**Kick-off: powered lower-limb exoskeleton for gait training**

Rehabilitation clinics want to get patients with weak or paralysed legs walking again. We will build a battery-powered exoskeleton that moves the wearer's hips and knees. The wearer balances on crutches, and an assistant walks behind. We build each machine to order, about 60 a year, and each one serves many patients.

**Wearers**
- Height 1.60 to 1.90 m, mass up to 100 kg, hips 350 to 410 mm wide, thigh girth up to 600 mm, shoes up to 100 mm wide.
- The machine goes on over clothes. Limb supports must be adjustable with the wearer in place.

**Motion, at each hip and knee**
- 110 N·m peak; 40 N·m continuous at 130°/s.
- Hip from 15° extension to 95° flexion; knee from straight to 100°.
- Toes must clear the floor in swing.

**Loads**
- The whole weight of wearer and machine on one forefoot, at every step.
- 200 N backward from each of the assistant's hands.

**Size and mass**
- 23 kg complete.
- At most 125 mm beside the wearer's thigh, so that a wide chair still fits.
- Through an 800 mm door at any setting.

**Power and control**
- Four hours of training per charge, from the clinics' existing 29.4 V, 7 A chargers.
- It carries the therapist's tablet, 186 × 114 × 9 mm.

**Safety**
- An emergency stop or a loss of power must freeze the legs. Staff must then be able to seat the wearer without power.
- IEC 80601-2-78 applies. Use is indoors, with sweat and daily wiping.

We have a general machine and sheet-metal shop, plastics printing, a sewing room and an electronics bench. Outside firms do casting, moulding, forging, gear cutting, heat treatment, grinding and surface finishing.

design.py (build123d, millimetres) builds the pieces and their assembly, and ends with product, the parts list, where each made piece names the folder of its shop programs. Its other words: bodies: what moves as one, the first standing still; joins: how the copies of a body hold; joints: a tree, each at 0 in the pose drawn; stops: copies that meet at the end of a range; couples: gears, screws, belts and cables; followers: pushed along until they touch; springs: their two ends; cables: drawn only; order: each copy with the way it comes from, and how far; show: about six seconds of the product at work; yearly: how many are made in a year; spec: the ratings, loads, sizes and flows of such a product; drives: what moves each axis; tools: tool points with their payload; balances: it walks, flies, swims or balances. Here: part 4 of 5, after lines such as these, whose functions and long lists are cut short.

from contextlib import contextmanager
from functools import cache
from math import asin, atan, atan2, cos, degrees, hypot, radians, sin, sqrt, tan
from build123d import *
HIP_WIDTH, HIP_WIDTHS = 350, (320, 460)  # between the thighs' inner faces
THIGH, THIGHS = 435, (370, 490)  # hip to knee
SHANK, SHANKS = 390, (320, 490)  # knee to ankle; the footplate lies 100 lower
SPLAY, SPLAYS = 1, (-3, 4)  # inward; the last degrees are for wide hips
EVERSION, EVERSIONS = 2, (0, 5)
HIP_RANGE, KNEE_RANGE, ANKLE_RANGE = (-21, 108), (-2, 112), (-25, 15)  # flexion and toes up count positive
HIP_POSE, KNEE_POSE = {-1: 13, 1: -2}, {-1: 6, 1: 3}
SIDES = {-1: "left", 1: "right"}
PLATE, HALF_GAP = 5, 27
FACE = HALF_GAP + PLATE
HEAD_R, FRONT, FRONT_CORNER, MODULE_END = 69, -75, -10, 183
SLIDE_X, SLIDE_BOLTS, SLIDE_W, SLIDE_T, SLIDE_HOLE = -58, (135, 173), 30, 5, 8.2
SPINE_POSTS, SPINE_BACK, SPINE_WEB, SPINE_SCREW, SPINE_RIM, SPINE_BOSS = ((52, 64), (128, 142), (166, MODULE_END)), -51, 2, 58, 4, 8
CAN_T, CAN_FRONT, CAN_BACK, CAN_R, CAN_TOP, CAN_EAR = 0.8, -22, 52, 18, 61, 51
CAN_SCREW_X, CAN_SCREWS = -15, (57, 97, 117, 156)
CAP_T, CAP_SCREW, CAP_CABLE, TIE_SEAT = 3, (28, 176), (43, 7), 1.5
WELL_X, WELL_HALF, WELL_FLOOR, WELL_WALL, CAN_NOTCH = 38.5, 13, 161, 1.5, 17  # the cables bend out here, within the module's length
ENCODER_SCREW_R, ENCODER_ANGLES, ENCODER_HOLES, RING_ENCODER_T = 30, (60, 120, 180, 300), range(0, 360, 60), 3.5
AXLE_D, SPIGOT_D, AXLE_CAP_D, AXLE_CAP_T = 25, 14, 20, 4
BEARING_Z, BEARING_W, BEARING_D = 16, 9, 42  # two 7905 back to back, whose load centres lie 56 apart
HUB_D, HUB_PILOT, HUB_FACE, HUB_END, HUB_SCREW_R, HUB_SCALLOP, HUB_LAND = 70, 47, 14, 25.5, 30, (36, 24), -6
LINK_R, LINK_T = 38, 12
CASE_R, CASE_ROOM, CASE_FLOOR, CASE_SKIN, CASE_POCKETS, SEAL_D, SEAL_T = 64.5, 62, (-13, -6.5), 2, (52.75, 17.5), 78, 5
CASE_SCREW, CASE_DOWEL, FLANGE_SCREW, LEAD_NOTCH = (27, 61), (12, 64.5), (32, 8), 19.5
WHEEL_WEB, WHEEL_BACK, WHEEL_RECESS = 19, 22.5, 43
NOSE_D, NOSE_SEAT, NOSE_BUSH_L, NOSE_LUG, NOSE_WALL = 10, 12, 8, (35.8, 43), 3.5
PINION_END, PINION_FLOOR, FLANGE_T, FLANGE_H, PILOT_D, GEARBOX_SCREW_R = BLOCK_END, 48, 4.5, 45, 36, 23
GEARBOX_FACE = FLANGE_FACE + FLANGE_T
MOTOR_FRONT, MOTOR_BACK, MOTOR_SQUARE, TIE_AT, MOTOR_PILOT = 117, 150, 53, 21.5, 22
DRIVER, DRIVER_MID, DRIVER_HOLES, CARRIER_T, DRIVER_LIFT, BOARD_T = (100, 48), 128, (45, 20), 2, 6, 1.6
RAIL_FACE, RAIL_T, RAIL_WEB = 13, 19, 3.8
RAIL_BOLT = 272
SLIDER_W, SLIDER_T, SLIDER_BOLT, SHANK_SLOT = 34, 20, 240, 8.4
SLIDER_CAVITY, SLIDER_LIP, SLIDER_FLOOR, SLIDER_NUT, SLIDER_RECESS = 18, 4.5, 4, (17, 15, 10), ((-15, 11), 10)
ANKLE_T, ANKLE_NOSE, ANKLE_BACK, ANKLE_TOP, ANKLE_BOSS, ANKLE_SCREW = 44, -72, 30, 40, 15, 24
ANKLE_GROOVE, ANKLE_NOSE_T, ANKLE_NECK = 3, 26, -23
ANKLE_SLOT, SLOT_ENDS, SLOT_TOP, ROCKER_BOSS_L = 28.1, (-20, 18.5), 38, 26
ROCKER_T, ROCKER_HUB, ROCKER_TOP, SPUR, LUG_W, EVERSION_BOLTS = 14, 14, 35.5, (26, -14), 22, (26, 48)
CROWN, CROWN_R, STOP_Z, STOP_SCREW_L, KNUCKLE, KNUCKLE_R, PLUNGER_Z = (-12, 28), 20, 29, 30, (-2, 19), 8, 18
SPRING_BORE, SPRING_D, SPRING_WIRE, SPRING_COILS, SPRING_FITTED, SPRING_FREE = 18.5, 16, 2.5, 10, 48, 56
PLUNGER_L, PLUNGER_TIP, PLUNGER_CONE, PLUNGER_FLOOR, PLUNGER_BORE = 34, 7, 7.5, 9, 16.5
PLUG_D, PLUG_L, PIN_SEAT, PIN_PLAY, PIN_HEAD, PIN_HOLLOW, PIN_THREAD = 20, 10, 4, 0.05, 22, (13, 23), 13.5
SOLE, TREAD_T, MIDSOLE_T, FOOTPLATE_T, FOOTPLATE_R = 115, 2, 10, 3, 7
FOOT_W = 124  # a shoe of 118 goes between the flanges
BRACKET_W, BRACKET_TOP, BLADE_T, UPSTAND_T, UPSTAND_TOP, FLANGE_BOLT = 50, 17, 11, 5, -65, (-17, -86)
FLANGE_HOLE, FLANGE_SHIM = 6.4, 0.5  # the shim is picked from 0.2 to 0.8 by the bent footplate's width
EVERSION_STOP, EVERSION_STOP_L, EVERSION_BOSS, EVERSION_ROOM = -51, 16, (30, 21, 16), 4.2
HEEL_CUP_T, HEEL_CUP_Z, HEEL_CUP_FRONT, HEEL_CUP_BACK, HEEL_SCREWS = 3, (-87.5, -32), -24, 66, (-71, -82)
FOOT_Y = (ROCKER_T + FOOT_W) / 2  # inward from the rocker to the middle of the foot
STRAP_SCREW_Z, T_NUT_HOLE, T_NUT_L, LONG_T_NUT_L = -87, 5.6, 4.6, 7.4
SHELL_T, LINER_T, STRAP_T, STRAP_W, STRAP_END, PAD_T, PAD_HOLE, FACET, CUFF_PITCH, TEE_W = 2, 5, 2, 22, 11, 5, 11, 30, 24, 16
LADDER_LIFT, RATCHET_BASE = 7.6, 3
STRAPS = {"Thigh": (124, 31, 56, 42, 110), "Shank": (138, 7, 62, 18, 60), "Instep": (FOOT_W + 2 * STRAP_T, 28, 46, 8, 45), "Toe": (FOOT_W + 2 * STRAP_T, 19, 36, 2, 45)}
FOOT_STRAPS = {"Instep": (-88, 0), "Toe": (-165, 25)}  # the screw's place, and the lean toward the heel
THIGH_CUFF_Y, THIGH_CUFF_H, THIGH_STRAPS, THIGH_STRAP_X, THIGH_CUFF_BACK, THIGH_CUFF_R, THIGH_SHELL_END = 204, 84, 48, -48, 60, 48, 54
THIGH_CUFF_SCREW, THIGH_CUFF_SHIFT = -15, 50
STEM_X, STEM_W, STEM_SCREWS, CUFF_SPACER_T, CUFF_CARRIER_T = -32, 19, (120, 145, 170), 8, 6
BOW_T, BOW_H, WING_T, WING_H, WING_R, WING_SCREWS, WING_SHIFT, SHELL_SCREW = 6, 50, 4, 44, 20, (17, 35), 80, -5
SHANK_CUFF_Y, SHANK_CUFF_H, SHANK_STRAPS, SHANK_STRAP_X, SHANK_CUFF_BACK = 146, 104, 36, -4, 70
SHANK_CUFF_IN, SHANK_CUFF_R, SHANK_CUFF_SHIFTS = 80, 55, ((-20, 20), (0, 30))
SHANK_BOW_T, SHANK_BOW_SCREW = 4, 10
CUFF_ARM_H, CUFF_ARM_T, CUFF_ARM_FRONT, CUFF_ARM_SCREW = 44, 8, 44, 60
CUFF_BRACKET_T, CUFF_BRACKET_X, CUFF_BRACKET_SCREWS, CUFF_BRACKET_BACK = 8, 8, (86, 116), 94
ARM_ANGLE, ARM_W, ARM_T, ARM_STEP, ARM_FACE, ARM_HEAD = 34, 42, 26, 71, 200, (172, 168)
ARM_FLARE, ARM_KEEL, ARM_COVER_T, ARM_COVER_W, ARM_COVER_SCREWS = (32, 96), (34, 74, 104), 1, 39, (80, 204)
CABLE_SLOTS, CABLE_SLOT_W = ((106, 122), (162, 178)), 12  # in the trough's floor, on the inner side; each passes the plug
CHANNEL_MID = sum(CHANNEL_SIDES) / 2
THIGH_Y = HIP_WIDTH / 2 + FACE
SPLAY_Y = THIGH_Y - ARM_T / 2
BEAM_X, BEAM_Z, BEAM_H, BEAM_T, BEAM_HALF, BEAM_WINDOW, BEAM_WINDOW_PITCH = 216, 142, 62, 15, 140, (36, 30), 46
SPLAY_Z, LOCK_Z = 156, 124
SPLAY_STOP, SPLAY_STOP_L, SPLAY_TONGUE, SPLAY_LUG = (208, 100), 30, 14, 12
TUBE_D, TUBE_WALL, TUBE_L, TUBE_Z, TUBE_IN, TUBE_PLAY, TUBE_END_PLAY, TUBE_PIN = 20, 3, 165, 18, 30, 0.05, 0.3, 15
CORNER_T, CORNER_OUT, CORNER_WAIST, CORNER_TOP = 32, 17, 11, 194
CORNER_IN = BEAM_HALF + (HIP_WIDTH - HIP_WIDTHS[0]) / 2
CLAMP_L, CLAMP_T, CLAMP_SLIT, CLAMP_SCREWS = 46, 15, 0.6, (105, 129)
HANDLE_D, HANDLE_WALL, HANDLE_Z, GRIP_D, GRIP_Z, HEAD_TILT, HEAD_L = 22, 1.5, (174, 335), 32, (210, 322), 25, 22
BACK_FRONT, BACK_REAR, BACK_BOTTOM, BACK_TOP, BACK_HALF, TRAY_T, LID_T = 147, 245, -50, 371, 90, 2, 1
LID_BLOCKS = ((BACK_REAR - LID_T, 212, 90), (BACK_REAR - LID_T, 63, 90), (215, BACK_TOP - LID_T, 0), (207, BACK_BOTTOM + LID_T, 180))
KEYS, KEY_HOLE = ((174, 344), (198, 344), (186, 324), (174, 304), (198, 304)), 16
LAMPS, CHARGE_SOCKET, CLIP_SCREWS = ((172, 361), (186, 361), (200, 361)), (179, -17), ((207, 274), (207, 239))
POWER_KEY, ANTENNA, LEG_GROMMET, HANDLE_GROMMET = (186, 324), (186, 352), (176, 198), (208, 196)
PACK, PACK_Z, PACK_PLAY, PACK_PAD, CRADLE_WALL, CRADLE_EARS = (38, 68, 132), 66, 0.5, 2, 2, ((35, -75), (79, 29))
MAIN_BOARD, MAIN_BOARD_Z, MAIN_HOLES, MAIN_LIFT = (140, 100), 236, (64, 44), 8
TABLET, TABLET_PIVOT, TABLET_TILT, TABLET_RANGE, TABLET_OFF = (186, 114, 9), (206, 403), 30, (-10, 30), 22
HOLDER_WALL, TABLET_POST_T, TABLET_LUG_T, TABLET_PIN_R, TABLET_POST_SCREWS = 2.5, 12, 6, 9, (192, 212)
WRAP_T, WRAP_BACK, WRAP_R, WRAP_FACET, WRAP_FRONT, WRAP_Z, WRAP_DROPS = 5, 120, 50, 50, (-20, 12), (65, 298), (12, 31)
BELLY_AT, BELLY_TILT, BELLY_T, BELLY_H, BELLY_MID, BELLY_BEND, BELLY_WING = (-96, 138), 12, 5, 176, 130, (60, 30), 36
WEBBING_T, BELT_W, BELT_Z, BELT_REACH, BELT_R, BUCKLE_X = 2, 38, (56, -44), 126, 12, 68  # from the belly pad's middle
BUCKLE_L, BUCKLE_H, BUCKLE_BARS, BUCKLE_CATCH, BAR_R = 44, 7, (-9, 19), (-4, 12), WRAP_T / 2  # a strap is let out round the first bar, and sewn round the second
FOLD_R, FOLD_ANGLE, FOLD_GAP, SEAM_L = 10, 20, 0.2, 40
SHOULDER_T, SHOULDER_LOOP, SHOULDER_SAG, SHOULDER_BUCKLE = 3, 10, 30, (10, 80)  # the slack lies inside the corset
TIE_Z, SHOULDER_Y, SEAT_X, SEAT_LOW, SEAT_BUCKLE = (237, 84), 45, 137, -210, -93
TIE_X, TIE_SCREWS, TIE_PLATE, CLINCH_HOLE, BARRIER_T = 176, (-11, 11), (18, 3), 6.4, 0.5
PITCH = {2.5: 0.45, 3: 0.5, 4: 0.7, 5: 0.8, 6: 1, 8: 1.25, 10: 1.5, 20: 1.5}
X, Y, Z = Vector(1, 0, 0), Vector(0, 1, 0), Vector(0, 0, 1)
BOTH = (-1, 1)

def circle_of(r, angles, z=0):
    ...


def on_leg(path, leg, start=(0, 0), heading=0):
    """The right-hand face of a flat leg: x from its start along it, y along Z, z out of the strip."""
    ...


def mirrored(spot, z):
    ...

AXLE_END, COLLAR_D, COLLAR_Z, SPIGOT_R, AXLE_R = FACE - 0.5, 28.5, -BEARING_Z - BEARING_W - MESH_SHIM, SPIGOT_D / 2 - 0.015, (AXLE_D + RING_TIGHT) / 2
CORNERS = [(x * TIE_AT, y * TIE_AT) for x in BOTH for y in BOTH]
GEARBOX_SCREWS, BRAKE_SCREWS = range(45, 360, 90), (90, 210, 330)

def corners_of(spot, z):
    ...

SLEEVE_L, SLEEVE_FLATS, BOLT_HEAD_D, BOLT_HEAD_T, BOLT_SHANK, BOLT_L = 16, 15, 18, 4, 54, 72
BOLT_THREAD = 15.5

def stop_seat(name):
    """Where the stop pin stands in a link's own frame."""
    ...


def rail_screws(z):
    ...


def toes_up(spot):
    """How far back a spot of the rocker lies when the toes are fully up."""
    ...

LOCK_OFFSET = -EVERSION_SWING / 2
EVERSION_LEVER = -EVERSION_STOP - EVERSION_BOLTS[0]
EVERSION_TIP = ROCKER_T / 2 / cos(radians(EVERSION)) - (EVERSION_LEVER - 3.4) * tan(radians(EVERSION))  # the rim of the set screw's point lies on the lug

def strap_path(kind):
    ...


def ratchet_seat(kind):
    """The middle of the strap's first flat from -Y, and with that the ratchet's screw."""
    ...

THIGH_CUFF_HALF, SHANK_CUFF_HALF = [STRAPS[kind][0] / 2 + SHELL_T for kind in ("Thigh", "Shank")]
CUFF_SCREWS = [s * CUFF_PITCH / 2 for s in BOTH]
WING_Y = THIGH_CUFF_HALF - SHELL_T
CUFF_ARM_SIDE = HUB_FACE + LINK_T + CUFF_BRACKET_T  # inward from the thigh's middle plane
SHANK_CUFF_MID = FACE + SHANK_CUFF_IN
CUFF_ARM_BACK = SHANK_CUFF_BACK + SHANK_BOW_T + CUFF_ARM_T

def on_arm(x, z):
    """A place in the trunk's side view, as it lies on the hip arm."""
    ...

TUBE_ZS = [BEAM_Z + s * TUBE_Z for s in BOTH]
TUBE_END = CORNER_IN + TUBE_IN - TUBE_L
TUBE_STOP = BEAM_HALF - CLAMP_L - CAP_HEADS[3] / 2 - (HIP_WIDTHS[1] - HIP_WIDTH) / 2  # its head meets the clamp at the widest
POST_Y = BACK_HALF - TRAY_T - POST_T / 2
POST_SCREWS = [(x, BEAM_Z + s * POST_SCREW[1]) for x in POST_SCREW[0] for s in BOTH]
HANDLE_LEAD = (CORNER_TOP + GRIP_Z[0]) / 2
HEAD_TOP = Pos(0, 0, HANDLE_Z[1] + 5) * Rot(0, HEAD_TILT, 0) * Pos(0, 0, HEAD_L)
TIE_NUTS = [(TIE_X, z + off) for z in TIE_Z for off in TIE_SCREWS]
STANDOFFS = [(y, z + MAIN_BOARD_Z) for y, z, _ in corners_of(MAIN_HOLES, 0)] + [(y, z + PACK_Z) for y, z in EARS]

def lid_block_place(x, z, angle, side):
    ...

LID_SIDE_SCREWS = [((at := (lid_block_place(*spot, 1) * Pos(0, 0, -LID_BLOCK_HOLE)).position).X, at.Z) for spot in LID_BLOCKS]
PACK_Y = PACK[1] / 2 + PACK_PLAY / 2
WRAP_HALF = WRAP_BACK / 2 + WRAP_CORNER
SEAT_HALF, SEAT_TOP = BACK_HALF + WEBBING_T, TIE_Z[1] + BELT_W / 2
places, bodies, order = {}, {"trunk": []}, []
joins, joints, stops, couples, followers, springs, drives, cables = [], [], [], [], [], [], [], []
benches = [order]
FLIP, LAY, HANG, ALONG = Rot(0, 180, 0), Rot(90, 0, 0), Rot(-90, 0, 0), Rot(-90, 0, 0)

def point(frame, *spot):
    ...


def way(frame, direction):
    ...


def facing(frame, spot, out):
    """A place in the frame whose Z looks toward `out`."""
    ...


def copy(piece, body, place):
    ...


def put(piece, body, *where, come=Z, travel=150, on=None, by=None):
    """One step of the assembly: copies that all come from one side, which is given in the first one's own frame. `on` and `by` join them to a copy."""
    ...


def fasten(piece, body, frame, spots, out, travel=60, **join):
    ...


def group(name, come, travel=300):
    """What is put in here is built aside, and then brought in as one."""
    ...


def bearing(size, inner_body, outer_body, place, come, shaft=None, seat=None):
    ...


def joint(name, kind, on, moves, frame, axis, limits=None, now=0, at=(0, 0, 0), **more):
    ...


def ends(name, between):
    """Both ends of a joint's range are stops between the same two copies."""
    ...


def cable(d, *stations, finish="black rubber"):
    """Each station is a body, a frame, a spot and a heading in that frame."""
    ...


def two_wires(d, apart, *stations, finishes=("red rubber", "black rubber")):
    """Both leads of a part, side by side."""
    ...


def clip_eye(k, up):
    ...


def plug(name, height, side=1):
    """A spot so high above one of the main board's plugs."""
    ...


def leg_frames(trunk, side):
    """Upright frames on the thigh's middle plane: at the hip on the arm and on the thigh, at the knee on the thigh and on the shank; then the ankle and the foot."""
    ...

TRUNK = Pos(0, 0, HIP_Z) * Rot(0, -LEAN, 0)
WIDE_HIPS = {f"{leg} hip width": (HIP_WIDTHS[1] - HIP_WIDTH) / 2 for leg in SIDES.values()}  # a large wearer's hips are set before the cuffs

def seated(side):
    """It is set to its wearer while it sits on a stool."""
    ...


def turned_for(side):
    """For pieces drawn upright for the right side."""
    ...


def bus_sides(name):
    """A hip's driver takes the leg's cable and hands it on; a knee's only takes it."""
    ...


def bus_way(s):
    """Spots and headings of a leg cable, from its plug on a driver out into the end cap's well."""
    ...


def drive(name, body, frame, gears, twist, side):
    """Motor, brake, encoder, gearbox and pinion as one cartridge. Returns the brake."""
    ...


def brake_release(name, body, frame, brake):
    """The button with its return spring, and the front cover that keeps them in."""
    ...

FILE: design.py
@contextmanager
def joint_module(name, body, link_body, frame, hand, link, side):
    """A hip or a knee. `frame` is the module's, `link` that of what it turns; hand tells whether Z looks outward. The link is put in between."""
    flip = Location() if hand > 0 else FLIP
    gears, out, letter = frame * flip, hand * Z, "A" if hand > 0 else "B"
    heading = (gears.inverse() * link * Pos(X)).position
    twist = degrees(atan2(heading.Y, heading.X))
    case = put("Gear case", body, gears)
    put("Lip seal", body, gears * Pos(0, 0, CASE_FLOOR[0]), come=-Z, on=case, by="press")
    fasten("Pinion bush", body, gears, [(0, NOSE_LUG[0], 0)], Y, on=case, by="press")
    with group(f"{name} hub", way(gears, Z), 100):
        hub = put("Output hub", link_body, link)
        rings = [bearing(7905, body, link_body, link * Pos(0, 0, -BEARING_Z - BEARING_W), -Z, seat=hub)[0]]
        put("Bearing spacer", body, link * Pos(0, 0, -BEARING_Z))
        rings.append(bearing(7905, body, link_body, link * Pos(0, 0, BEARING_Z), Z, seat=hub)[0])
        put("Dowel 4x40", link_body, link * Pos(0, HUB_SCREW_R, WHEEL_WEB - 41), on=hub, by="press")
    yield
    put("Bevel wheel", link_body, link, travel=60)
    fasten("Black sunk screw M5x45", link_body, link, circle_of(HUB_SCREW_R, range(0, 360, 60), WHEEL_WEB), Z)
    put("Encoder ring", link_body, link * Pos(0, 0, WHEEL_WEB), on=hub, by="glue")
    put("Wheel shim", body, gears * Pos(0, 0, COLLAR_Z), come=-Z)
    axle = put("Axle", body, gears, come=-Z)
    joins.extend([ring, axle, "press"] for ring in rings)
    put("Axle shim", body, gears * Pos(0, 0, BEARING_Z + BEARING_W))
    for s in BOTH:
        put("Dowel 4x10", body, *[gears * Pos(x, y, s * (HALF_GAP - 1) - 5) for x, y, _ in mirrored(CASE_DOWEL, 0)], come=s * Z, travel=30, on=case, by="press")
    inner, outer = -hand * FACE, hand * FACE
    put(f"Inner plate {letter}", body, frame * Pos(0, 0, inner), come=-out, travel=60)
    put("Spine", body, frame, come=-X)
    fasten("Black sunk screw M5x12", body, frame, mirrored(CASE_SCREW, inner) + [(SLIDE_X, SPINE_SCREW, inner)], -out)
    with group(f"{name} outer plate", way(frame, out), 60):
        put(f"Outer plate {letter}", body, frame * Pos(0, 0, outer))
        put("Ring encoder", body, gears * Pos(0, 0, HALF_GAP - RING_ENCODER_T), come=-Z)
        fasten("Sunk screw M3x8", body, frame, circle_of(ENCODER_SCREW_R, ENCODER_ANGLES, outer), out)
    fasten("Black sunk screw M5x12", body, frame, mirrored(CASE_SCREW, outer) + [(SLIDE_X, SPINE_SCREW, outer)], out)
    for s in BOTH:
        square_cap = s > 0 and "hip" in name
        put("Hip cap" if square_cap else "Axle cap", body, gears * Rot(0, 90 - 90 * s, 0) * Pos(0, 0, FACE), travel=40)
        fasten("Sunk screw M6x16", body, gears, [(0, 0, s * (FACE + (PLATE if square_cap else AXLE_CAP_T)))], s * Z)
    brake_release(name, body, frame, drive(name, body, frame, gears, twist, side))
    put("Can seal", body, frame * ALONG, come=X, travel=40, on=case, by="glue")
    put("Motor can", body, frame * ALONG, come=X, travel=120)
    fasten("Cable tie", body, frame, [(CAP_CABLE[0], WELL_FLOOR - CAP_T + TIE_SEAT, s * CAP_CABLE[1]) for s in bus_sides(name)], -Y, 40, come=-Z)
    put("End cap", body, frame * ALONG, travel=40)
    for s in BOTH:
        fasten("Button screw M3x5", body, frame, [(CAN_SCREW_X, y, s * (FACE + CAN_T)) for y in CAN_SCREWS], s * Z)
        fasten("Cap fixing screw", body, frame, [(*CAP_SCREW, s * (FACE + CAN_T))], s * Z)


def t_bolts(body, frame, spots, out, stack, screw, nut="T nut"):
    """T nuts at the spots, flat toward the wearer, and their screws from the far side of a stack."""
    fasten(nut, body, frame, spots, -out, 20)
    fasten(screw, body, frame, [Vector(*spot) + out * stack for spot in spots], out, 30)


def strap_set(kind, body, place, tag, ladder_body=None):
    """A strap with its pad, ratchet and ladder. The ladder lies toward the place's -Y."""
    path, start = strap_path(kind)
    seat = place * ratchet_seat(kind)
    with group(f"{tag} strap", way(place, X), 150):
        band_copy = put(f"{kind} strap", body, place)
        put(f"{kind} pad", body, place, come=-X, on=band_copy, by="sew")
        put("Ratchet", body, seat, travel=30)
        t_bolts(body, seat, [(0, 0, -STRAP_T)], Z, STRAP_T + RATCHET_BASE, "Button screw M4x6")
        put(f"{kind} ladder", ladder_body or body, place, come=-on_leg(path, 2, start).x_dir, travel=130)

def thigh_cuff(leg, lower, side):
    """Both of its settings are locked from outside, with the wearer in it."""
    body, cuff_body, wing_body, inward = f"{leg} lower thigh", f"{leg} thigh cuff", f"{leg} thigh wing", -side * Y
    level = lambda depth: lower * Pos(0, -side * (FACE + depth), 0)
    carried, back = CUFF_SPACER_T + CUFF_CARRIER_T, THIGH_CUFF_BACK + BOW_T + WING_T
    cuff = level(carried + BOW_T + THIGH_CUFF_HALF) * Pos(0, 0, THIGH_CUFF_Y) * Rot(0 if side < 0 else 180, 0, 0)
    put("Cuff spacer", body, level((1 - side) * CUFF_SPACER_T / 2) * LAY * Pos(STEM_X, STEM_SCREWS[1]), come=side * Z)
    carrier = put("Right thigh cuff carrier" if side > 0 else "Thigh cuff carrier", body, level(CUFF_SPACER_T) * LAY, come=side * Z)
    fasten("Black sunk screw M6x20", body, level(carried), [(STEM_X, 0, z) for z in STEM_SCREWS], inward)
    with group(f"{leg} thigh cuff", way(lower, inward), 200):
        bow = put("Thigh bow", cuff_body, cuff)
        shell = put("Thigh shell", cuff_body, cuff, come=-X)
        t_bolts(cuff_body, cuff, [(THIGH_CUFF_BACK - SHELL_T, SHELL_SCREW, 0)], X, SHELL_T + BOW_T, "Sunk screw M4x8")
        put("Thigh liner", cuff_body, cuff, come=-X, on=shell, by="sew")  # by hook-and-loop tape, so that it can be washed
        wing = put("Thigh wing", wing_body, cuff, come=Y)
        put("Wing liner", wing_body, cuff, come=-X, on=wing, by="glue")
        fasten("Washer M5", cuff_body, cuff, [(back, y, 0) for y in WING_SCREWS], X, 30)
        clamps = fasten("Black button screw M5x10", cuff_body, cuff, [(back + 1, y, 0) for y in WING_SCREWS], X, 30)
        for s in BOTH:
            strap_set("Thigh", cuff_body, cuff * Pos(THIGH_STRAP_X, 0, s * THIGH_STRAPS) * Rot(0, 0, 180), f"{leg} thigh {'upper' if s * side < 0 else 'lower'}", wing_body)
        fixings = lambda s: [(THIGH_STRAP_X, s * (WING_Y - STRAP_T), z * THIGH_STRAPS) for z in BOTH]
        t_bolts(cuff_body, cuff, fixings(-1), -Y, STRAP_T + SHELL_T + BOW_T, "Sunk screw M4x10", "Long T nut")
        t_bolts(wing_body, cuff, fixings(1), Y, STRAP_T + WING_T, "Button screw M4x6")
    screws = fasten("Hex bolt M6x12", cuff_body, level(CUFF_SPACER_T), [(THIGH_CUFF_SCREW, 0, THIGH_CUFF_Y + z) for z in CUFF_SCREWS], -inward, 30)
    joint(cuff_body, "slide", body, cuff_body, level(carried), X, (0, THIGH_CUFF_SHIFT), at=(THIGH_CUFF_SCREW, 0, THIGH_CUFF_Y), after=seated(side), holds_by=[bow, carrier])
    ends(cuff_body, [screws[0], carrier])
    width = f"{leg} thigh cuff width"
    joint(width, "slide", cuff_body, wing_body, cuff, Y, (0, WING_SHIFT), at=(back - WING_T, sum(WING_SCREWS) / 2, 0), after=WIDE_HIPS, holds_by=[wing, bow])
    stops.extend({"joint": width, "at": at, "between": [wing, screw]} for at, screw in zip((WING_SHIFT, 0), clamps))


def shank_cuff(leg, shank, side):
    """Both of its settings are locked from outside, with the wearer in it."""
    body, arm_body, cuff_body, inward = f"{leg} shank", f"{leg} cuff arm", f"{leg} shank cuff", -side * Y
    level = shank * Pos(0, 0, -SHANK_CUFF_Y) * Rot(0 if side < 0 else 180, 0, 0)  # its +Y looks inward
    seat = CUFF_ARM_SIDE - CUFF_BRACKET_T
    bracket = put("Right shank cuff bracket" if side > 0 else "Shank cuff bracket", body, shank * Pos(0, -side * seat, 0) * HANG, come=-side * Z)
    fasten("Black sunk screw M6x16", body, shank, [(CUFF_BRACKET_X, -side * CUFF_ARM_SIDE, -y) for y in CUFF_BRACKET_SCREWS], inward)
    cuff = level * Pos(0, SHANK_CUFF_MID, 0)
    with group(f"{leg} shank cuff", way(shank, inward), 200):
        bow = put("Shank bow", cuff_body, cuff)
        shell = put("Shank shell", cuff_body, cuff, come=-X)
        put("Shank liner", cuff_body, cuff, come=-X, on=shell, by="sew")  # by hook-and-loop tape
        for s in BOTH:
            strap_set("Shank", cuff_body, cuff * Pos(SHANK_STRAP_X, 0, s * SHANK_STRAPS) * FLIP, f"{leg} shank {'upper' if s * side < 0 else 'lower'}")
        for s in BOTH:
            spots = [(SHANK_STRAP_X, s * (SHANK_CUFF_HALF - SHELL_T - STRAP_T), z * SHANK_STRAPS) for z in BOTH]
            t_bolts(cuff_body, cuff, spots, s * Y, STRAP_T + SHELL_T + SHANK_BOW_T, "Button screw M4x8", "Long T nut")
        arm = put("Shank cuff arm", arm_body, level, come=X)
        fasten("Washer M5", cuff_body, cuff, [(CUFF_ARM_BACK, s * SHANK_BOW_SCREW, 0) for s in BOTH], X, 30)
        inner = fasten("Black button screw M5x14", cuff_body, cuff, [(CUFF_ARM_BACK + 1, s * SHANK_BOW_SCREW, 0) for s in BOTH], X, 30)
    fasten("Black washer M6", arm_body, level, [(CUFF_ARM_SCREW, seat, z) for z in CUFF_SCREWS], -Y)
    outer = fasten("Black button screw M6x16", arm_body, level, [(CUFF_ARM_SCREW, seat - 1.6, z) for z in CUFF_SCREWS], -Y)
    joint(f"{leg} shank cuff back", "slide", body, arm_body, level, X, SHANK_CUFF_SHIFTS[0], at=(CUFF_ARM_SCREW, CUFF_ARM_SIDE, 0), after=WIDE_HIPS, holds_by=[arm, bracket])
    joint(f"{leg} shank cuff in", "slide", arm_body, cuff_body, cuff, Y, SHANK_CUFF_SHIFTS[1], at=(CUFF_ARM_BACK - CUFF_ARM_T, 0, 0), after=WIDE_HIPS, holds_by=[bow, arm])
    ends(f"{leg} shank cuff back", [outer[0], bracket])
    stops.extend({"joint": f"{leg} shank cuff in", "at": at, "between": [screw, arm]} for at, screw in zip(SHANK_CUFF_SHIFTS[1], inner))


def sole_and_straps(leg, foot, side):
    """Returns the stirrup."""
    body, sole, out = f"{leg} foot", foot * Pos(0, -side * FOOT_Y, 0), side * Y
    inside, (x, z) = FOOT_W / 2 - FOOTPLATE_T, FLANGE_BOLT
    plate = put("Footplate", body, sole * LAY)
    bracket = put("Foot bracket", body, foot * turned_for(side), come=-Z)
    put("Flange shim", body, sole * Pos(0, -side * (FOOT_W + FLANGE_SHIM) / 2, 0) * LAY, come=Y, travel=50)
    fasten("Black button screw M6x12", body, sole, [(x, side * inside, z)], -out, 30)
    fasten("Button screw M6x16", body, sole, [(x, -side * inside, z)], out, 30)
    fasten("Lock nut M6", body, sole, [(x, -side * (FOOT_W / 2 + FLANGE_SHIM + UPSTAND_T), z)], -out, 30)
    put("Heel cup", body, sole, come=X)
    for s, thick, screw in ((side, BLADE_T, "Button screw M4x16"), (-side, FLANGE_SHIM + UPSTAND_T, "Button screw M4x12")):
        t_bolts(body, sole, [(0, s * (inside - HEEL_CUP_T), z) for z in HEEL_SCREWS], s * Y, HEEL_CUP_T + FOOTPLATE_T + thick, screw)
    for kind, (x, lean) in FOOT_STRAPS.items():
        strap_set(kind, body, sole * Pos(x, 0, STRAP_SCREW_Z) * Rot(0, lean - 90, 0) * Rot(0 if side < 0 else 180, 0, 0), f"{leg} {kind.lower()}")
        for s in BOTH:
            nut = copy("T nut", body, facing(sole, (x, s * inside, STRAP_SCREW_Z), -s * Y))
            benches[-1].append({"put": [nut], "path": [way(sole, move) for move in (-s * 30 * Y, 25 * Z, -200 * X)]})
            fasten("Washer M4", body, sole, [(x, s * (FOOT_W / 2 + STRAP_T), STRAP_SCREW_Z)], s * Y, 30)
            fasten("Button screw M4x6", body, sole, [(x, s * (FOOT_W / 2 + STRAP_T + 0.8), STRAP_SCREW_Z)], s * Y, 30)
    pads = [put(piece, body, sole * LAY, come=-Y, on=plate, by="glue") for piece in ("Midsole", "Heel pad")]
    tread = put("Tread", body, sole * LAY, come=-Y)
    joins.extend([tread, pad, "glue"] for pad in pads)
    return bracket


def ankle_and_foot(leg, ankle, rocker, foot, side):
    """The slider with all that hangs on it. Returns the slider."""
    body, rocker_body, plunger_body, foot_body, out = f"{leg} lower shank", f"{leg} ankle rocker", f"{leg} plunger", f"{leg} foot", side * Y
    housing = put("Ankle housing", body, ankle)
    with group(f"{leg} rocker", way(ankle, -Z), 80):
        lever = put("Ankle rocker", rocker_body, rocker)
        for s in BOTH:
            fasten("Ankle bush", rocker_body, rocker, [(0, s * ROCKER_BOSS_L / 2, 0)], s * Y, 30, on=lever, by="press")
    groove = ANKLE_T / 2 - ANKLE_GROOVE
    face = groove + SLIDER_T
    slider = put("Shank slider", body, ankle * Pos(0, side * face, 0) * HANG * (Location() if side > 0 else FLIP))
    fasten("Ankle pin", body, ankle, [(0, -side * (groove + PIN_PLAY), 0)], out, 50, come=-Z)
    fasten("Black sunk screw M6x16", body, ankle, [(0, side * (face - SLIDER_RECESS[1]), 0)], out)
    fasten("Sunk screw M6x25", body, ankle, [(0, side * face, ANKLE_SCREW)], out)
    tip = toes_up(KNUCKLE) - KNUCKLE_R
    plunger = fasten("Plunger", plunger_body, ankle, [(tip, 0, PLUNGER_Z)], -X, 90)
    seats = [tip - PLUNGER_FLOOR, tip - PLUNGER_FLOOR - SPRING_FITTED]
    spring = fasten("Ankle spring", body, ankle, [(seats[0], 0, PLUNGER_Z)], -X, 70)
    fasten("Spring plug", body, ankle, [(seats[1] - PLUG_L, 0, PLUNGER_Z)], -X, 20)
    # The stop screw is fully out. Five turns in, it holds the shank upright over a level foot.
    stop = fasten("Stop screw", body, ankle, [(toes_up(CROWN) + CROWN_R + STOP_SCREW_L, 0, STOP_Z)], X, 40)
    fasten("Thin nut M10", body, ankle, [(ANKLE_BACK, 0, STOP_Z)], X, 30)
    with group(f"{leg} foot", way(foot, -Z), 100):
        bracket = sole_and_straps(leg, foot, side)
    bolts = fasten("Black cap screw M6x45", foot_body, foot * turned_for(side), [(BRACKET_W / 2, y, -z) for y, z in zip((0, LOCK_OFFSET), EVERSION_BOLTS)], X, 46)

    joint(f"{leg} ankle", "hinge", body, rocker_body, ankle, Y, ANKLE_RANGE, ANKLE_RANGE[1], after=seated(side))
    stops.append({"joint": f"{leg} ankle", "at": 0, "between": [lever, stop]})
    stops.append({"joint": f"{leg} ankle", "at": ANKLE_RANGE[0] - ANKLE_RANGE[1], "between": [lever, housing]})
    joint(plunger_body, "slide", body, plunger_body, ankle, X, (-13.5, 0), at=(tip - PLUNGER_L + 8, 0, PLUNGER_Z))
    followers.append({"joint": plunger_body, "between": [plunger, lever], "toward": 1})
    springs.append({"copy": spring, "from": [plunger_body, point(ankle, seats[0], 0, PLUNGER_Z)], "to": [body, point(ankle, seats[1], 0, PLUNGER_Z)]})
    name, setting, spot = f"{leg} eversion", f"{leg} eversion screw", (0, side * (EVERSION_TIP + EVERSION_STOP_L), EVERSION_STOP)
    screw = fasten("Eversion screw", setting, foot, [spot], out, 30)
    turns = [round(EVERSION_LEVER * radians(EVERSION - angle) / PITCH[8] * 360 + 60, -1) for angle in EVERSIONS[::-1]]
    joint(name, "hinge", rocker_body, foot_body, rocker, side * X, EVERSIONS, EVERSION, at=(0, 0, -EVERSION_BOLTS[0]), after={**seated(side), setting: turns[1]}, holds_by=[bracket, lever])
    ends(name, [bolts[1], lever])
    joint(setting, "screw", foot_body, setting, foot, out, turns, at=(0, side * EVERSION_BOSS[1], EVERSION_STOP), pitch=PITCH[8], after={**seated(side), name: EVERSIONS[1] - EVERSION}, holds_by=[screw, bracket])
    return slider


def whole_leg(side):
    leg = SIDES[side]
    arm, upper, lower, shank, ankle, rocker, foot = leg_frames(TRUNK, side)
    arm_body, upper_body, lower_body, shank_body, slider_body = [f"{leg} {link}" for link in ("hip arm", "upper thigh", "lower thigh", "shank", "lower shank")]
    out, outward = side * Y, Location() if side > 0 else FLIP
    hip_frame, knee_frame, down, side_view = upper * HANG, lower * LAY, shank * HANG * outward, arm * LAY * Rot(0, 0, ARM_ANGLE)

    with joint_module(f"{leg} hip", upper_body, arm_body, hip_frame, side, side_view * (FLIP if side > 0 else Location()), side):
        hip_arm = put(f"{leg.title()} hip arm", arm_body, side_view, come=side * Z)
        fasten("Stop pin", arm_body, side_view, [(*stop_seat("hip"), side * ARM_T)], side * Z, 30, on=hip_arm, by="press")
    cover = side_view * Pos(sum(ARM_COVER_SCREWS) / 2, 0, -(side + 1) * ARM_COVER_T / 2)
    put("Arm cover", arm_body, cover, come=-side * Z)
    fasten("Black button screw M3x6", arm_body, side_view, [(along, 0, -side * ARM_COVER_T) for along in ARM_COVER_SCREWS], -side * Z)

    with group(f"{leg} lower leg", way(lower, -Z), 200):
        with joint_module(f"{leg} knee", lower_body, shank_body, knee_frame, -side, down, side):
            link = put("Knee link", shank_body, down, come=-Z)
            fasten("Stop pin", shank_body, down, [(*stop_seat(f"{leg} knee"), -HUB_FACE - LINK_T)], -Z, 30, on=link, by="press")
        rail = put(f"{leg.title()} shank rail", shank_body, shank * Pos(0, side * RAIL_FACE, 0) * HANG, come=Y, travel=80)
        fasten("Sunk screw M5x35", shank_body, down, rail_screws(RAIL_FACE), Z)
        clamps = ((shank_body, RAIL_BOLT, "Button screw M8x20"), (slider_body, SHANK - SLIDER_BOLT, "Button screw M8x25"))
        with group(f"{leg} lower shank", way(shank, -Z), 200):
            slider = ankle_and_foot(leg, ankle, rocker, foot, side)
            for body, y, _ in clamps:
                put("Slider nut", body, down * Pos(0, y, RAIL_FACE - RAIL_WEB - SLIDER_LIP), come=-Y, travel=200)
        for body, y, screw in clamps:
            fasten("Washer M8", body, down, [(0, y, RAIL_FACE)], Z)
            bolt = fasten(screw, body, down, [(0, y, RAIL_FACE + 1.6)], Z)
        shank_cuff(leg, shank, side)

    for s in BOTH:
        slide = put("Thigh slide", upper_body, hip_frame * Pos(SLIDE_X, 0, s * side * FACE) * (Location() if s * side > 0 else FLIP), travel=40 if s > 0 else 20)
    face = FACE + SLIDE_T
    for body, frame, hand in ((upper_body, hip_frame, side), (lower_body, knee_frame, -side)):
        fasten("Sleeve nut", body, frame, [(SLIDE_X, y, -hand * face) for y in SLIDE_BOLTS], -hand * Z, 40)
    fasten("Slide bolt", upper_body, hip_frame, [(SLIDE_X, y, side * face) for y in SLIDE_BOLTS], side * Z, 90)
    levers = put("Cam lever", lower_body, *[knee_frame * Pos(SLIDE_X, y, -side * face) * (FLIP if side > 0 else Location()) * Rot(0, 0, turn) for y, turn in zip(SLIDE_BOLTS, (180, 0))], travel=90)
    thigh_cuff(leg, lower, side)

    joint(f"{leg} hip", "hinge", arm_body, upper_body, arm, Y, HIP_RANGE, HIP_POSE[side])
    joint(f"{leg} thigh length", "slide", upper_body, lower_body, lower, -Z, THIGHS, THIGH, at=(SLIDE_X, 0, sum(SLIDE_BOLTS) / 2), after=seated(side),
          holds_by=[levers[0], f"Thigh slide-{len(places['Thigh slide'])}"])
    stops.extend({"joint": f"{leg} thigh length", "at": length - THIGH, "between": [lever, slide]} for length, lever in zip(THIGHS, levers[::-1]))
    joint(f"{leg} knee", "hinge", lower_body, shank_body, lower, -Y, KNEE_RANGE, KNEE_POSE[side])
    joint(f"{leg} shank length", "slide", shank_body, slider_body, down, Y, SHANKS, SHANK, at=(0, RAIL_BOLT, RAIL_FACE - RAIL_WEB - SLIDER_T / 2), after=seated(side), holds_by=[slider, rail])
    ends(f"{leg} shank length", [bolt, rail])

    # The leg's cable: back unit, hip arm's channel, a loop behind the hip, the hip's driver; and on from there to the knee's.
    # Its loops take up the widest hips, the hip's full flexion and the longest thigh; at the shortest they bend out backward through the end caps' wells.
    x, z = LEG_GROMMET
    slant, depth, floor, (cx, cz) = -X - side * Z * 0.8, side * 15, side * (ARM_T - 1), CAP_CABLE
    way_out, way_in = [sum(span) / 2 for span in CABLE_SLOTS]
    supply = [*bus_way(-1), ((cx + 9, MODULE_END - 4, -cz), X + Y), ((70, 210, -cz), Y), ((70, 225, -cz), Y), ((86, 245, -17), X - 0.6 * Z), ((102, 225, -27), -Y), ((90, 130, -cz), -Y)]
    cable(6, ("trunk", TRUNK, plug("leg", 14, side), out), ("trunk", TRUNK, (x, side * (BACK_HALF - 8), z), out), ("trunk", TRUNK, (x, side * (BACK_HALF + 8), z), out),
          ("trunk", TRUNK, (x - 2, side * 138, z + 14), out), ("trunk", TRUNK, (x - 4, side * 162, z - 10), -Z),
          (arm_body, side_view, (way_in + 24, CHANNEL_MID, side * 44), slant), (arm_body, side_view, (way_in, CHANNEL_MID, floor), slant),
          (arm_body, side_view, ((way_in + way_out) / 2, CHANNEL_MID, depth), -X), (arm_body, side_view, (way_out, CHANNEL_MID, floor), (-1, -0.2, side * 0.8)),
          (arm_body, side_view, (way_out - 20, -ARM_W / 2 - 10, side * (ARM_T + 7)), -Y), (arm_body, side_view, (*on_arm(112, -20), depth), on_arm(0, -1)),
          *[(upper_body, hip_frame, spot, -heading) for spot, heading in supply[::-1]])
    r = (THIGH / 2 - MODULE_END + 4) / 2
    half_loop = lambda s: [*bus_way(s), ((cx, MODULE_END - 4, s * cz), Y), ((cx + r, THIGH / 2 - r, s * cz), X), ((cx + r + 10, THIGH / 2 - r, s * cz), X)]
    cable(6, *[(upper_body, hip_frame, *station) for station in half_loop(1)], (upper_body, hip_frame, (cx + 2 * r + 10, THIGH / 2, cz), Y),
          *[(lower_body, knee_frame, spot, -heading) for spot, heading in half_loop(-1)[::-1]])
    return arm, hip_arm


def back_unit():
    """Returns the beam."""
    wall = lambda spot, side, out=0: (spot[0], side * (BACK_HALF + out), spot[1])
    tray = put("Back tray", "trunk", TRUNK)
    fasten("Standoff M3x8", "trunk", TRUNK, [(BACK_FRONT, y, z) for y, z in STANDOFFS], X, 30, come=-Z, on=tray, by="press")
    for s in BOTH:
        fasten("Clinch nut M5", "trunk", TRUNK, [wall(spot, s, -TRAY_T) for spot in TIE_NUTS], -s * Y, 20, on=tray, by="press")
    put("Back barrier", "trunk", TRUNK, come=-X, on=tray, by="glue")
    board = TRUNK * Location(Plane(origin=(BACK_FRONT + MAIN_LIFT, 0, MAIN_BOARD_Z), x_dir=Y, z_dir=X))
    put("Main board", "trunk", board)
    fasten("Button screw M3x6", "trunk", board, corners_of(MAIN_HOLES, BOARD_T), Z, 100)
    fasten("Key", "trunk", TRUNK, [wall(spot, -1) for spot in KEYS], -Y, 40, on=tray, by="snap")
    fasten("Power key", "trunk", TRUNK, [wall(POWER_KEY, 1)], Y, 40, on=tray, by="snap")
    fasten("Antenna", "trunk", TRUNK, [wall(ANTENNA, 1)], Y, 40, on=tray, by="snap")
    fasten("Charge socket", "trunk", TRUNK, [wall(CHARGE_SOCKET, -1)], -Y, 40, on=tray, by="snap")
    fasten("Lamp", "trunk", TRUNK, [wall(spot, -1, -TRAY_T - 1) for spot in LAMPS], -Y, 20, come=-Z, on=tray, by="glue")
    for spot, screw in zip(CLIP_SCREWS, ("Button screw M4x10", "Black button screw M4x10")):
        put("Cable clip", "trunk", TRUNK * Location(Plane(origin=wall(spot, -1, -TRAY_T), x_dir=-X, z_dir=Y)), travel=30)
        fasten(screw, "trunk", TRUNK, [wall(spot, -1)], -Y)
        fasten("Lock nut M4", "trunk", TRUNK, [wall(spot, -1, -TRAY_T - 1.5)], Y, 30)
    for s in BOTH:
        for grip, spot in (("Leg cable grip", LEG_GROMMET), ("Handle cable grip", HANDLE_GROMMET)):
            fasten(grip, "trunk", TRUNK, [wall(spot, s)], s * Y, 20, on=tray, by="snap")
        put("Beam post", "trunk", TRUNK * Pos(0, s * POST_Y, 0), come=X)
        fasten("Black button screw M6x16", "trunk", TRUNK, [wall(spot, s) for spot in POST_SCREWS], s * Y)
    beam = put("Pelvic beam", "trunk", TRUNK, come=Y, travel=300)
    fasten("Cap screw M8x30", "trunk", TRUNK, [(BEAM_X, s * POST_Y, BEAM_Z) for s in BOTH], X)
    for s in BOTH:
        put("Lid block", "trunk", *[TRUNK * lid_block_place(*spot, s) for spot in LID_BLOCKS], come=-s * Y, travel=40)
        fasten("Button screw M4x10", "trunk", TRUNK, [wall(spot, s) for spot in LID_SIDE_SCREWS], s * Y)
    web = TRUNK * Pos(BACK_FRONT + TRAY_T, 0, PACK_Z)
    with group("batteries", None):  # with only the lid off, they slide out downward
        cradle = put("Battery cradle", "trunk", web)
        put("Battery pad", "trunk", web * Pos(PACK[0] + PACK_PAD, 0, 0), come=-X, on=cradle, by="glue")
        put("Battery", "trunk", *[web * Pos(PACK[0] / 2, s * PACK_Y, 0) for s in BOTH], come=-X)
    order[-1] = {"put": ["@batteries"], "path": [way(TRUNK, 7 * X), way(TRUNK, -200 * Z)]}
    fasten("Button screw M3x8", "trunk", TRUNK, [(BACK_FRONT + MAIN_LIFT + 4, y, z) for y, z in STANDOFFS[4:]], X, 100)

    lead = lambda d, *stations, apart=(X + Y + Z) * 0.75: two_wires(d, apart, *[("trunk", TRUNK, *station) for station in stations])
    for s in BOTH:
        x, y, z = plug("battery", 16, s)
        lead(3.6, ((x, y, PACK_Z + PACK[2] / 2), Z), ((x + 16, y, z - 16), Z), ((x, y, z), -X), apart=2 * Y)
        lead(1, ((x, y + s * 6.5, PACK_Z + PACK[2] / 2), Z), ((x, y + s * 6.5, z - 40), Z), (plug("thermistor", 7, s), -X), apart=1.2 * X)
    for kx, kz in KEYS:
        held = [(clip_eye(0, v), -Z) for v in (5, -5) if (kx, kz) == KEYS[-1]]
        lead(1.3, ((kx, -BACK_HALF + 18, kz), Y), ((kx, -BACK_HALF + 28 + (kz - 304) / 4, kz - 10), -Z), *held, (plug("keys", 7), -X))
    for kx, kz in LAMPS:
        lead(1, ((kx, -BACK_HALF + TRAY_T + 5, kz), Y), ((kx, -42, kz - 14), -Z), (plug("lamps", 7), -X))
    lead(1.5, ((POWER_KEY[0], BACK_HALF - 18, POWER_KEY[1]), -Y), ((POWER_KEY[0] - 4, BACK_HALF - 32, POWER_KEY[1] - 14), -Z), (plug("power key", 7), -X))
    x, z = ANTENNA
    cable(1.4, *[("trunk", TRUNK, *station) for station in (((x, BACK_HALF - 18, z), -Y), ((x - 8, 30, z - 30), -Y - Z), (plug("antenna", 3), -Z))], finish="grey rubber")  # coaxial
    x, z = CHARGE_SOCKET
    lead(2.4, ((x, -BACK_HALF + 18, z), Y), ((x + 6, -52, z - 2), X + Y), ((196, -36, 0), Z), ((196, -36, 205), Z), (plug("charger", 12), -X))
    return beam


def corner(side, beam):
    """Corner block, guide tubes and handle, clamped in the beam. Returns the block."""
    leg, out = SIDES[side], side * Y
    body, frame = f"{leg} corner", TRUNK * Pos(BEAM_X, 0, 0) * turned_for(side)
    handle = TRUNK * Pos(BEAM_X, side * SPLAY_Y, 0)
    with group(f"{leg} corner", way(TRUNK, out), 200):
        block = put("Corner block", body, frame)
        tubes = put("Guide tube", body, *[TRUNK * Location(Plane(origin=(BEAM_X, side * (TUBE_END + TUBE_L / 2), z), x_dir=X, z_dir=out)) for z in TUBE_ZS], come=-Z, travel=60, on=block, by="glue")
        fasten("Cross pin", body, frame, [(-15, CORNER_IN + TUBE_PIN, z) for z in TUBE_ZS], X, 40, on=block, by="press")
        tube = put("Handle tube", body, handle * turned_for(side), on=block, by="glue")
        fasten("Handle grommet", body, handle, [(0, -side * HANDLE_D / 2, HANDLE_LEAD)], -out, 20, on=tube, by="snap")
        put("Handle grip", body, handle, on=tube, by="glue")
        head = put("Handle head", body, handle, on=tube, by="glue")
        put("Emergency stop" if side > 0 else "Key", body, handle * HEAD_TOP, travel=40, on=head, by="snap")
    limits = fasten("Cap screw M3x5", body, TRUNK, [(BEAM_X + TUBE_D / 2, side * TUBE_STOP, z) for z in TUBE_ZS], X)
    clamp = put("Tube clamp", "trunk", TRUNK * Pos(0, side * (BEAM_HALF - CLAMP_L / 2), 0), come=X)
    fasten("Cap screw M6x30", "trunk", TRUNK, [(BEAM_X + CLAMP_SLIT + CLAMP_T, side * y, BEAM_Z) for y in CLAMP_SCREWS], X)
    name = f"{leg} hip width"
    joint(name, "slide", "trunk", body, TRUNK, out, [w / 2 for w in HIP_WIDTHS], HIP_WIDTH / 2, at=(BEAM_X, side * (BEAM_HALF - CLAMP_L / 2), BEAM_Z), holds_by=[clamp, tubes[0]])
    stops.extend({"joint": name, "at": (width - HIP_WIDTH) / 2, "between": pair} for width, pair in zip(HIP_WIDTHS, ([block, beam], [limits[0], clamp])))
    x, z = HANDLE_GROMMET
    inward = -out
    held = [("trunk", TRUNK, clip_eye(1, v), Z) for v in (-5, 5) if side < 0]
    cable(3, (body, handle * HEAD_TOP, (0, 0, -18), -Z), (body, handle, (0, 0, HANDLE_Z[1] - 20), -Z), (body, handle, (0, side * 2, HANDLE_LEAD + 12), -Z), (body, handle, (0, -side * 10, HANDLE_LEAD), inward),
          (body, handle, (0, -side * 16, HANDLE_LEAD), inward), (body, handle, (-4, -side * 50, HANDLE_LEAD + 68), inward), ("trunk", TRUNK, (x, side * (BACK_HALF + 6), z), inward),
          ("trunk", TRUNK, (x, side * (BACK_HALF - 8), z), inward), *held, ("trunk", TRUNK, plug("handle", 7, side), -X))
    return block


def lid_and_tablet():
    x, z = TABLET_PIVOT
    tilt = radians(TABLET_TILT)
    holder_frame = TRUNK * Location(Plane(origin=(x, 0, z), x_dir=Y, z_dir=(cos(tilt), 0, sin(tilt))))
    cheek = TABLET_POST_T / 2 + TABLET_LUG_T
    with group("lid", way(TRUNK, X), 150):
        put("Back lid", "trunk", TRUNK * LAY)
        post = put("Tablet post", "trunk", TRUNK)
        fasten("Button screw M4x10", "trunk", TRUNK, [(at, 0, BACK_TOP - LID_T) for at in TABLET_POST_SCREWS], -Z)
    for spot in LID_BLOCKS:
        put("Black button screw M4x8", "trunk", *[TRUNK * lid_block_place(*spot, s) * Pos(0, 0, LID_T) for s in BOTH], travel=30)
    holder = put("Tablet holder", "tablet", holder_frame)
    pin = fasten("Dowel 3x24", "trunk", TRUNK, [(x - TABLET_PIN_R, -cheek, z)], Y, 40, on=post, by="press")
    fasten("Button screw M5x35", "tablet", TRUNK, [(x, -cheek, z)], -Y, 50)
    fasten("Friction washer", "tablet", TRUNK, [(x, cheek, z)], Y, 30)
    fasten("Washer M5", "tablet", TRUNK, [(x, cheek + 1.6, z)], Y, 30)
    fasten("Lock nut M5", "tablet", TRUNK, [(x, cheek + 2.6, z)], Y, 30)
    put("Tablet", "tablet", holder_frame * Pos(0, 0, TABLET_OFF + HOLDER_WALL), travel=40, on=holder, by="snap")
    joint("tablet tilt", "hinge", "trunk", "tablet", TRUNK, -Y, TABLET_RANGE, at=(x, 0, z), holds_by=[holder, post])
    ends("tablet tilt", [pin, holder])


def threaded(piece, place, cloth, buckles, by):
    """A strap that is led round a bar of each buckle, and sewn to the cloth. `by` tells whether it is sewn round the bar too, or held by the ladder lock."""
    name = copy(piece, "trunk", place)
    benches[-1].append({"put": [name], "in_place": "threaded"})
    joins.extend([[name, cloth, "sew"], *[[name, buckle, by] for buckle in buckles]])
    return name


def corset():
    belly_frame = TRUNK * Pos(BELLY_AT[0], 0, BELLY_AT[1]) * Rot(0, -BELLY_TILT, 0)
    front = lambda z: belly_frame * Pos(0, 0, z) * Rot(0, 0, 180)
    with group("corset", way(TRUNK, -X), 400):
        pad = put("Back cover", "trunk", TRUNK)
        put("Back cushion", "trunk", TRUNK, come=X, travel=40)
        ties = put("Corset tie", "trunk", *[TRUNK * Pos(0, 0, z) for z in TIE_Z], come=-X, on=pad, by="sew")
        wrap = put("Corset", "trunk", TRUNK, come=-X)
        joins.extend([wrap, tie, "sew"] for tie in ties)
        buckles = {z: [] for z in BELT_Z}  # they part to let the wearer in
        for level, z in zip(("upper", "lower"), BELT_Z):
            for s, hand in SIDES.items():
                place = belly_frame * Location(Plane(origin=(BUCKLE_X, s * (WRAP_HALF - WRAP_T), z), x_dir=X, z_dir=s * Y))
                with group(f"{level} {hand} buckle", way(place, -X), 80):
                    buckles[z].append(put("Buckle", "trunk", place))
                    tab = put("Belt tab", "trunk", place * LAY, come=-Y, travel=60, on=buckles[z][-1], by="sew")
                    benches[-1][-1]["turn"] = {"at": point(place, BUCKLE_BARS[1], 0, BAR_R), "axis": way(place, -Y), "angle": 90}
                joins.append([tab, wrap, "sew"])
        with group("belly pad", way(belly_frame, -X), 200):
            belly = put("Belly pad", "trunk", front(0))
            put("Apron", "trunk", belly_frame * LAY, come=X, on=belly, by="sew")
        for z in BELT_Z:
            threaded("Belt", front(z), belly, buckles[z], "tie")
        for s in BOTH:
            place = TRUNK * Pos(0, s * SHOULDER_Y, 0)
            buckle = put("Buckle", "trunk", place * Pos(SHOULDER_BUCKLE[0], 0, SHOULDER_BUCKLE[1]), come=-Z)
            threaded("Shoulder strap", place * LAY, pad, [buckle], "sew")
            threaded("Chest strap", place * LAY, belly, [buckle], "tie")
        across = TRUNK * Location(Plane(origin=(SEAT_X, 0, 0), x_dir=Y, z_dir=X))
        side = TRUNK * Pos(SEAT_X, -SEAT_HALF - WEBBING_T, SEAT_BUCKLE) * LAY
        buckle = put("Buckle", "trunk", side * Rot(0, 0, 90), travel=30)
        threaded("Seat tab", across, ties[1], [buckle], "sew")
        seat = threaded("Seat strap", across, ties[1], [buckle], "tie")
        put("Strap tail", "trunk", side * Pos(-6, -30, WEBBING_T + FOLD_GAP) * Rot(0, 0, -66), travel=30, on=seat, by="sew")
    for s in BOTH:
        for z in TIE_Z:
            plate = TRUNK * Location(Plane(origin=(TIE_X, s * (BACK_HALF + WEBBING_T), z), x_dir=X, z_dir=s * Y))
            put("Tie plate", "trunk", plate, travel=30)
            fasten("Black button screw M5x10", "trunk", plate, [(0, y, TIE_PLATE[1]) for y in TIE_SCREWS], Z, 30)


def exoskeleton():
    beam = back_unit()
    blocks = {side: corner(side, beam) for side in SIDES}
    lid_and_tablet()
    corset()
    for side, leg in SIDES.items():
        body, name, setting = f"{leg} hip arm", f"{leg} hip splay", f"{leg} splay screw"
        with group(f"{leg} leg", way(TRUNK, side * Y), 400):
            arm, hip_arm = whole_leg(side)
        spots = [(BEAM_X + CORNER_T / 2, side * (SPLAY_Y - THIGH_Y), z) for z in (SPLAY_Z, LOCK_Z)]
        fasten("Washer M8", body, arm, spots, X)
        screws = fasten("Black cap screw M8x50", body, arm * Pos(1.6, 0, 0), spots, X, 70)
        spot = (SPLAY_STOP[0], 0, SPLAY_STOP[1])
        screw = fasten("Splay screw", setting, arm, [spot], side * Y, 40)
        turns = [round((SPLAY_Z - SPLAY_STOP[1]) * radians(angle - SPLAY) / PITCH[8] * 360 + 120, -1) for angle in SPLAYS]
        joint(name, "hinge", f"{leg} corner", body, TRUNK, -side * X, SPLAYS, SPLAY, at=(ARM_FACE, side * SPLAY_Y, SPLAY_Z), after={**seated(side), setting: turns[1]}, holds_by=[hip_arm, blocks[side]])
        ends(name, [screws[1], blocks[side]])
        joint(setting, "screw", body, setting, arm, side * Y, turns, at=spot, pitch=PITCH[8], after={**seated(side), name: SPLAYS[0] - SPLAY}, holds_by=[screw, hip_arm])


exoskeleton()

# ================================================================ the pieces
ANODISED, BRIGHT, CLOTH, BLACK = "#1d1d20 anodised aluminium", "stainless steel", "#232325 fabric", "#1a1a1c plastic"
AL7075, AL6061, AL5052, STAINLESS = "aluminium 7075-T6", "aluminium 6061-T6", "aluminium 5052-H32", "stainless steel 303"

MADE = [
    (AL7075, ANODISED, ["Outer plate A", "Outer plate B", "Inner plate A", "Inner plate B", "Thigh slide", "Left shank rail", "Right shank rail", "Shank slider",
                        "Ankle housing", "Foot bracket", "Left hip arm", "Right hip arm", "Guide tube", "Thigh cuff carrier", "Right thigh cuff carrier", "Thigh bow", "Thigh wing",
                        "Shank cuff bracket", "Right shank cuff bracket", "Shank cuff arm", "Shank bow"]),
    (AL7075, "aluminium", ["Output hub", "Axle", "Bearing spacer", "Slider nut"]),
    (AL6061, ANODISED, ["Gear case", "Spine", "Hip cap", "Cuff spacer", "Pelvic beam", "Tube clamp", "Beam post", "Handle tube", "Tablet post", "Corner block", "Release button"]),
    (AL6061, "aluminium", ["Gearbox flange", "Motor housing", "End bell", "Lid block"]),
    (AL5052, ANODISED, ["Front cover", "Motor can", "Footplate", "Arm cover", "Back tray", "Back lid", "Tie plate"]),
    (AL5052, "aluminium", ["Board carrier", "Pinion shim", "Flange shim"]),
    (STAINLESS, BRIGHT, ["Axle shim", "Axle cap", "Rotor shaft", "Sleeve nut", "Slide bolt"]),
    ("stainless steel 420", BRIGHT, ["Ankle pin"]),
    ("alloy steel 42CrMo4", "blackened steel", ["Knee link", "Ankle rocker", "Stop pin"]),
    ("spring steel", "steel", ["Ankle spring", "Release spring"]),
    ("phosphor bronze", "bronze", ["Plunger"]),
    ("PA12", BLACK, ["End cap", "Handle head", "Battery cradle", "Tablet holder"]),
    ("PP", BLACK, ["Heel cup", "Thigh shell", "Shank shell"]),
    ("acetal (POM)", BLACK, ["Thigh strap", "Shank strap", "Instep strap", "Toe strap"]),
    ("PC V0", BLACK, ["Back barrier"]),
    ("rubber NR", "black rubber", ["Tread"]),
    ("foam", "#2a2a2c foam", ["Can seal", "Midsole", "Heel pad", "Back cushion", "Thigh pad", "Shank pad", "Instep pad", "Toe pad", "Thigh liner", "Wing liner", "Shank liner"]),
    ("fabric", CLOTH, ["Back cover", "Corset", "Belly pad", "Apron",  # padded spacer cloth
                       "Belt", "Belt tab", "Shoulder strap", "Chest strap", "Seat strap", "Seat tab", "Strap tail", "Corset tie"]),
    ("FR4", "green", ["Driver board", "Main board"]),
]


def threads(size, spots, direction, depth, male=False):
    return [{"male": male, "d": size, "pitch": PITCH[size], "from": list(spot), "to": list(Vector(*spot) + direction * depth)} for spot in spots]


def unit(name, grams, material="steel", finish="steel", **more):
    return {"bought": name, "grams": grams, "material": material, "finish": finish, **more}


GEARBOX, BRAKE = "planetary gearbox 52 mm 36:1, 15 N m rated, 30 N m peak", "spring-applied brake 52 mm 24 V 9 W 1 N m with self-resetting hand release"
MOTOR = "frameless brushless motor 50 mm 24 V 150 W 0.4 N m with thermistor"
OUTPUT_BEARING = "sealed angular contact ball bearing 7905, 25 x 42 x 9, 30 degrees, flush-ground for pairs, light preload"
# A gear cutter makes the bevels to the drawing, bores and holes before hardening, and supplies them lapped in pairs.
BOUGHT = {
    "Gearbox": unit(GEARBOX, 330, threads=threads(3, circle_of(GEARBOX_SCREW_R, GEARBOX_SCREWS, GEARBOX_FACE), Z, 9) + threads(4, [(x, y, MOTOR_FRONT) for x, y in CORNERS], -Z, 5)),
    "Gearbox output": unit(GEARBOX, 110),
    "Gearbox input": unit(GEARBOX, 20),
    "Bevel wheel": unit("bevel gear module 2, 60 teeth, case-hardened", 450, "case-hardening steel 16MnCr5"),
    "Bevel pinion": unit("bevel gear module 2, 15 teeth, case-hardened", 72, "case-hardening steel 16MnCr5"),
    "Stator": unit(MOTOR, 110, "copper", "copper"),
    "Rotor": unit(MOTOR, 50),
    "Brake": unit(BRAKE, 105),
    "Brake disc": unit(BRAKE, 10),
    "Motor encoder": unit("on-axis magnetic encoder 48 mm 5 V, 12 bit", 12, "PC", BLACK),
    "Encoder magnet": unit("encoder magnet hub 10 mm", 2),
    "Ring encoder": unit("absolute ring encoder 70 mm 5 V, 17 bit, stator", 16, "FR4", "green plastic", threads=threads(3, circle_of(ENCODER_SCREW_R, ENCODER_HOLES, RING_ENCODER_T), -Z, RING_ENCODER_T)),
    "Encoder ring": unit("ring encoder target 66 mm", 10, "FR4", "green plastic"),
    "Bearing 7905 inner": unit(OUTPUT_BEARING, 15),
    "Bearing 7905 outer": unit(OUTPUT_BEARING, 27),
    "Pinion bush": unit("wrapped steel-backed PTFE bush ISO 3547 10 x 12 x 8", 2),
    "Wheel shim": unit("shim ring DIN 988 25 x 35 x 0.5", 2),
    "Cross pin": unit("slotted spring pin ISO 8752 5 x 30", 3),
    "Motor plug": unit("three-pole plug and socket MR30, 15 A, 30 A peak", 3, "PA6", "yellow plastic"),
    "Bus plug": unit("latching plug Micro-Fit 3.0, ten ways", 2, "PA6", BLACK),
    "Lip seal": unit("shaft seal 70 x 78 x 5 NBR", 8, "rubber NBR", "black rubber"),
    "Heat pad": unit("self-adhesive thermal gap pad 4 mm", 5, "silicone", "grey rubber"),
    "Cam lever": unit("cam lever 63 mm with 8 mm stud, M6", 45, "aluminium", "black paint", threads=threads(6, [(0, 0, -BOLT_SHANK)], -Z, BOLT_L - BOLT_SHANK, True)),
    "Ratchet": unit("ratchet buckle for 22 mm ladder strap", 14, "PA6", BLACK),
    **{f"{kind} ladder": unit("ladder strap 22 mm, cut to length", 5, "PA6", BLACK) for kind in STRAPS},
    "Buckle": unit("two-part quick-release webbing buckle 38 mm with ladder lock", 9, "acetal (POM)", "#3a3a3e plastic"),
    "Handle grip": unit("foam handle grip 22 x 32 x 112", 12, "foam", "#232325 foam"),
    "Key": unit("snap-in ring-lit push button 16 mm 36 V 1 A", 9, "PC", "light grey plastic"),
    "Power key": unit("snap-in latching push button 16 mm 36 V 5 A", 10, "PC", "light grey plastic"),
    "Emergency stop": unit("snap-in latching emergency stop button 16 mm, 2 NC, 36 V 3 A", 14, "PC", "red plastic"),
    "Charge socket": unit("snap-in charging socket 16 mm 30 V 10 A", 10, "PA6", "grey plastic"),
    "Antenna": unit("snap-in 2.4 GHz stub antenna 16 mm with U.FL lead", 8, "PC", BLACK),
    "Leg cable grip": unit("snap-in strain relief bushing for 6 mm cable", 1, "PA6", BLACK),
    "Handle cable grip": unit("snap-in strain relief bushing for 3 mm cable", 1, "PA6", BLACK),
    "Cable tie": unit("cable tie 2.5 mm", 0.2, "PA6", BLACK),
    "Battery pad": unit("self-adhesive foam tape 14 x 3", 0.5, "foam", "#2a2a2c foam"),
    "Preload washer": unit("wave washer 12.2 x 15.8 for a 688 bearing, 20 N at 0.7 mm", 0.1, "spring steel"),
    **{name: unit(f"stainless T-nut M4 x {length}, barrel 5.4", 1, "stainless steel 304", BRIGHT, threads=threads(4, [(0, 0, 1)], -Z, length + 1))
       for name, length in (("T nut", T_NUT_L), ("Long T nut", LONG_T_NUT_L))},
    "Handle grommet": unit("rubber grommet 3 x 7 x 1.5", 0.3, "rubber", "black rubber"),
    "Cable clip": unit("nylon P-clip 6 mm", 1, "PA6", BLACK),
    "Battery": unit("lithium-ion pack 7S2P 25.55 V 5.7 Ah 20 A with protection board and thermistor", 720, "PVC", "blue plastic"),
    "Tablet": unit("tablet computer 7 inch", 280, "PC-ABS", "black plastic"),
    "Lamp": {"bought": "LED 3", "finish": "white plastic"},
    "Ankle bush": unit("flanged wrapped steel-backed PTFE bush ISO 3547 18 x 20 x 12", 7),
    "Washer M8": {"bought": "ISO7089 M8"},
    "Washer M4": {"bought": "ISO7089 M4"},
    "Washer M5": {"bought": "ISO7089 M5"},
    "Black washer M6": {"bought": "ISO7089 M6", "finish": "blackened steel"},
    "Friction washer": unit("rubber washer 5 x 10 x 2", 0.2, "rubber EPDM", "black rubber"),
    "Thin nut M10": {"bought": "ISO4035 M10", "finish": "blackened steel"},
    "Spring plug": unit("socket plug DIN 906 M20 x 1.5", 18, "steel", "blackened steel", threads=threads(PLUG_D, [(0, 0, 0)], -Z, PLUG_L, True)),
    "Stop screw": {"bought": "ISO4026 M10x30", "finish": "blackened steel"},
    "Splay screw": {"bought": "ISO4026 M8x30", "finish": "blackened steel"},
    "Eversion screw": {"bought": "ISO4026 M8x16", "finish": "blackened steel"},
    "Cap fixing screw": {"bought": "TAPPING 2.9x6.5", "finish": "blackened steel"},
}
# Black screws are of class 10.9, bright ones A2-70; all that go into tapped metal take threadlocker
STANDARDS = {"cap screw": "ISO4762", "button screw": "ISO7380", "sunk screw": "ISO10642", "lock nut": "ISO10511", "dowel": "ISO2338", "hex bolt": "ISO4017", "clinch nut": "CLINCH", "standoff": "STANDOFF"}

pieces = {name: {"folder": name.lower().replace(" ", "_"), "material": material, "finish": finish} for material, finish, names in MADE for name in names}
pieces["Slide bolt"]["threads"] = threads(6, [(0, 0, BOLT_THREAD - BOLT_L)], -Z, BOLT_THREAD, True)
pieces["Sleeve nut"]["threads"] = threads(6, [(0, 0, 3)], -Z, SLEEVE_L + 3)
for name in places:
    if name in BOUGHT:
        pieces[name] = BOUGHT[name]
    elif name.endswith(("inner", "outer")):
        pieces[name] = {"bought": f"BEARING {name.split()[1]}"}
    elif name not in pieces:
        kind, size = name.removeprefix("Black ").rsplit(" ", 1)
        pieces[name] = {"bought": f"{STANDARDS[kind.lower()]} {size}", "finish": "blackened steel" if name.startswith("Black") else BRIGHT}


def pose(left_hip, left_knee, right_hip, right_knee, seconds):
    angles = {"left hip": left_hip - HIP_POSE[-1], "left knee": left_knee - KNEE_POSE[-1], "right hip": right_hip - HIP_POSE[1], "right knee": right_knee - KNEE_POSE[1]}
    return {"move": angles, "seconds": seconds}


def copies(name, shape):
    return [place * shape for place in places[name]]
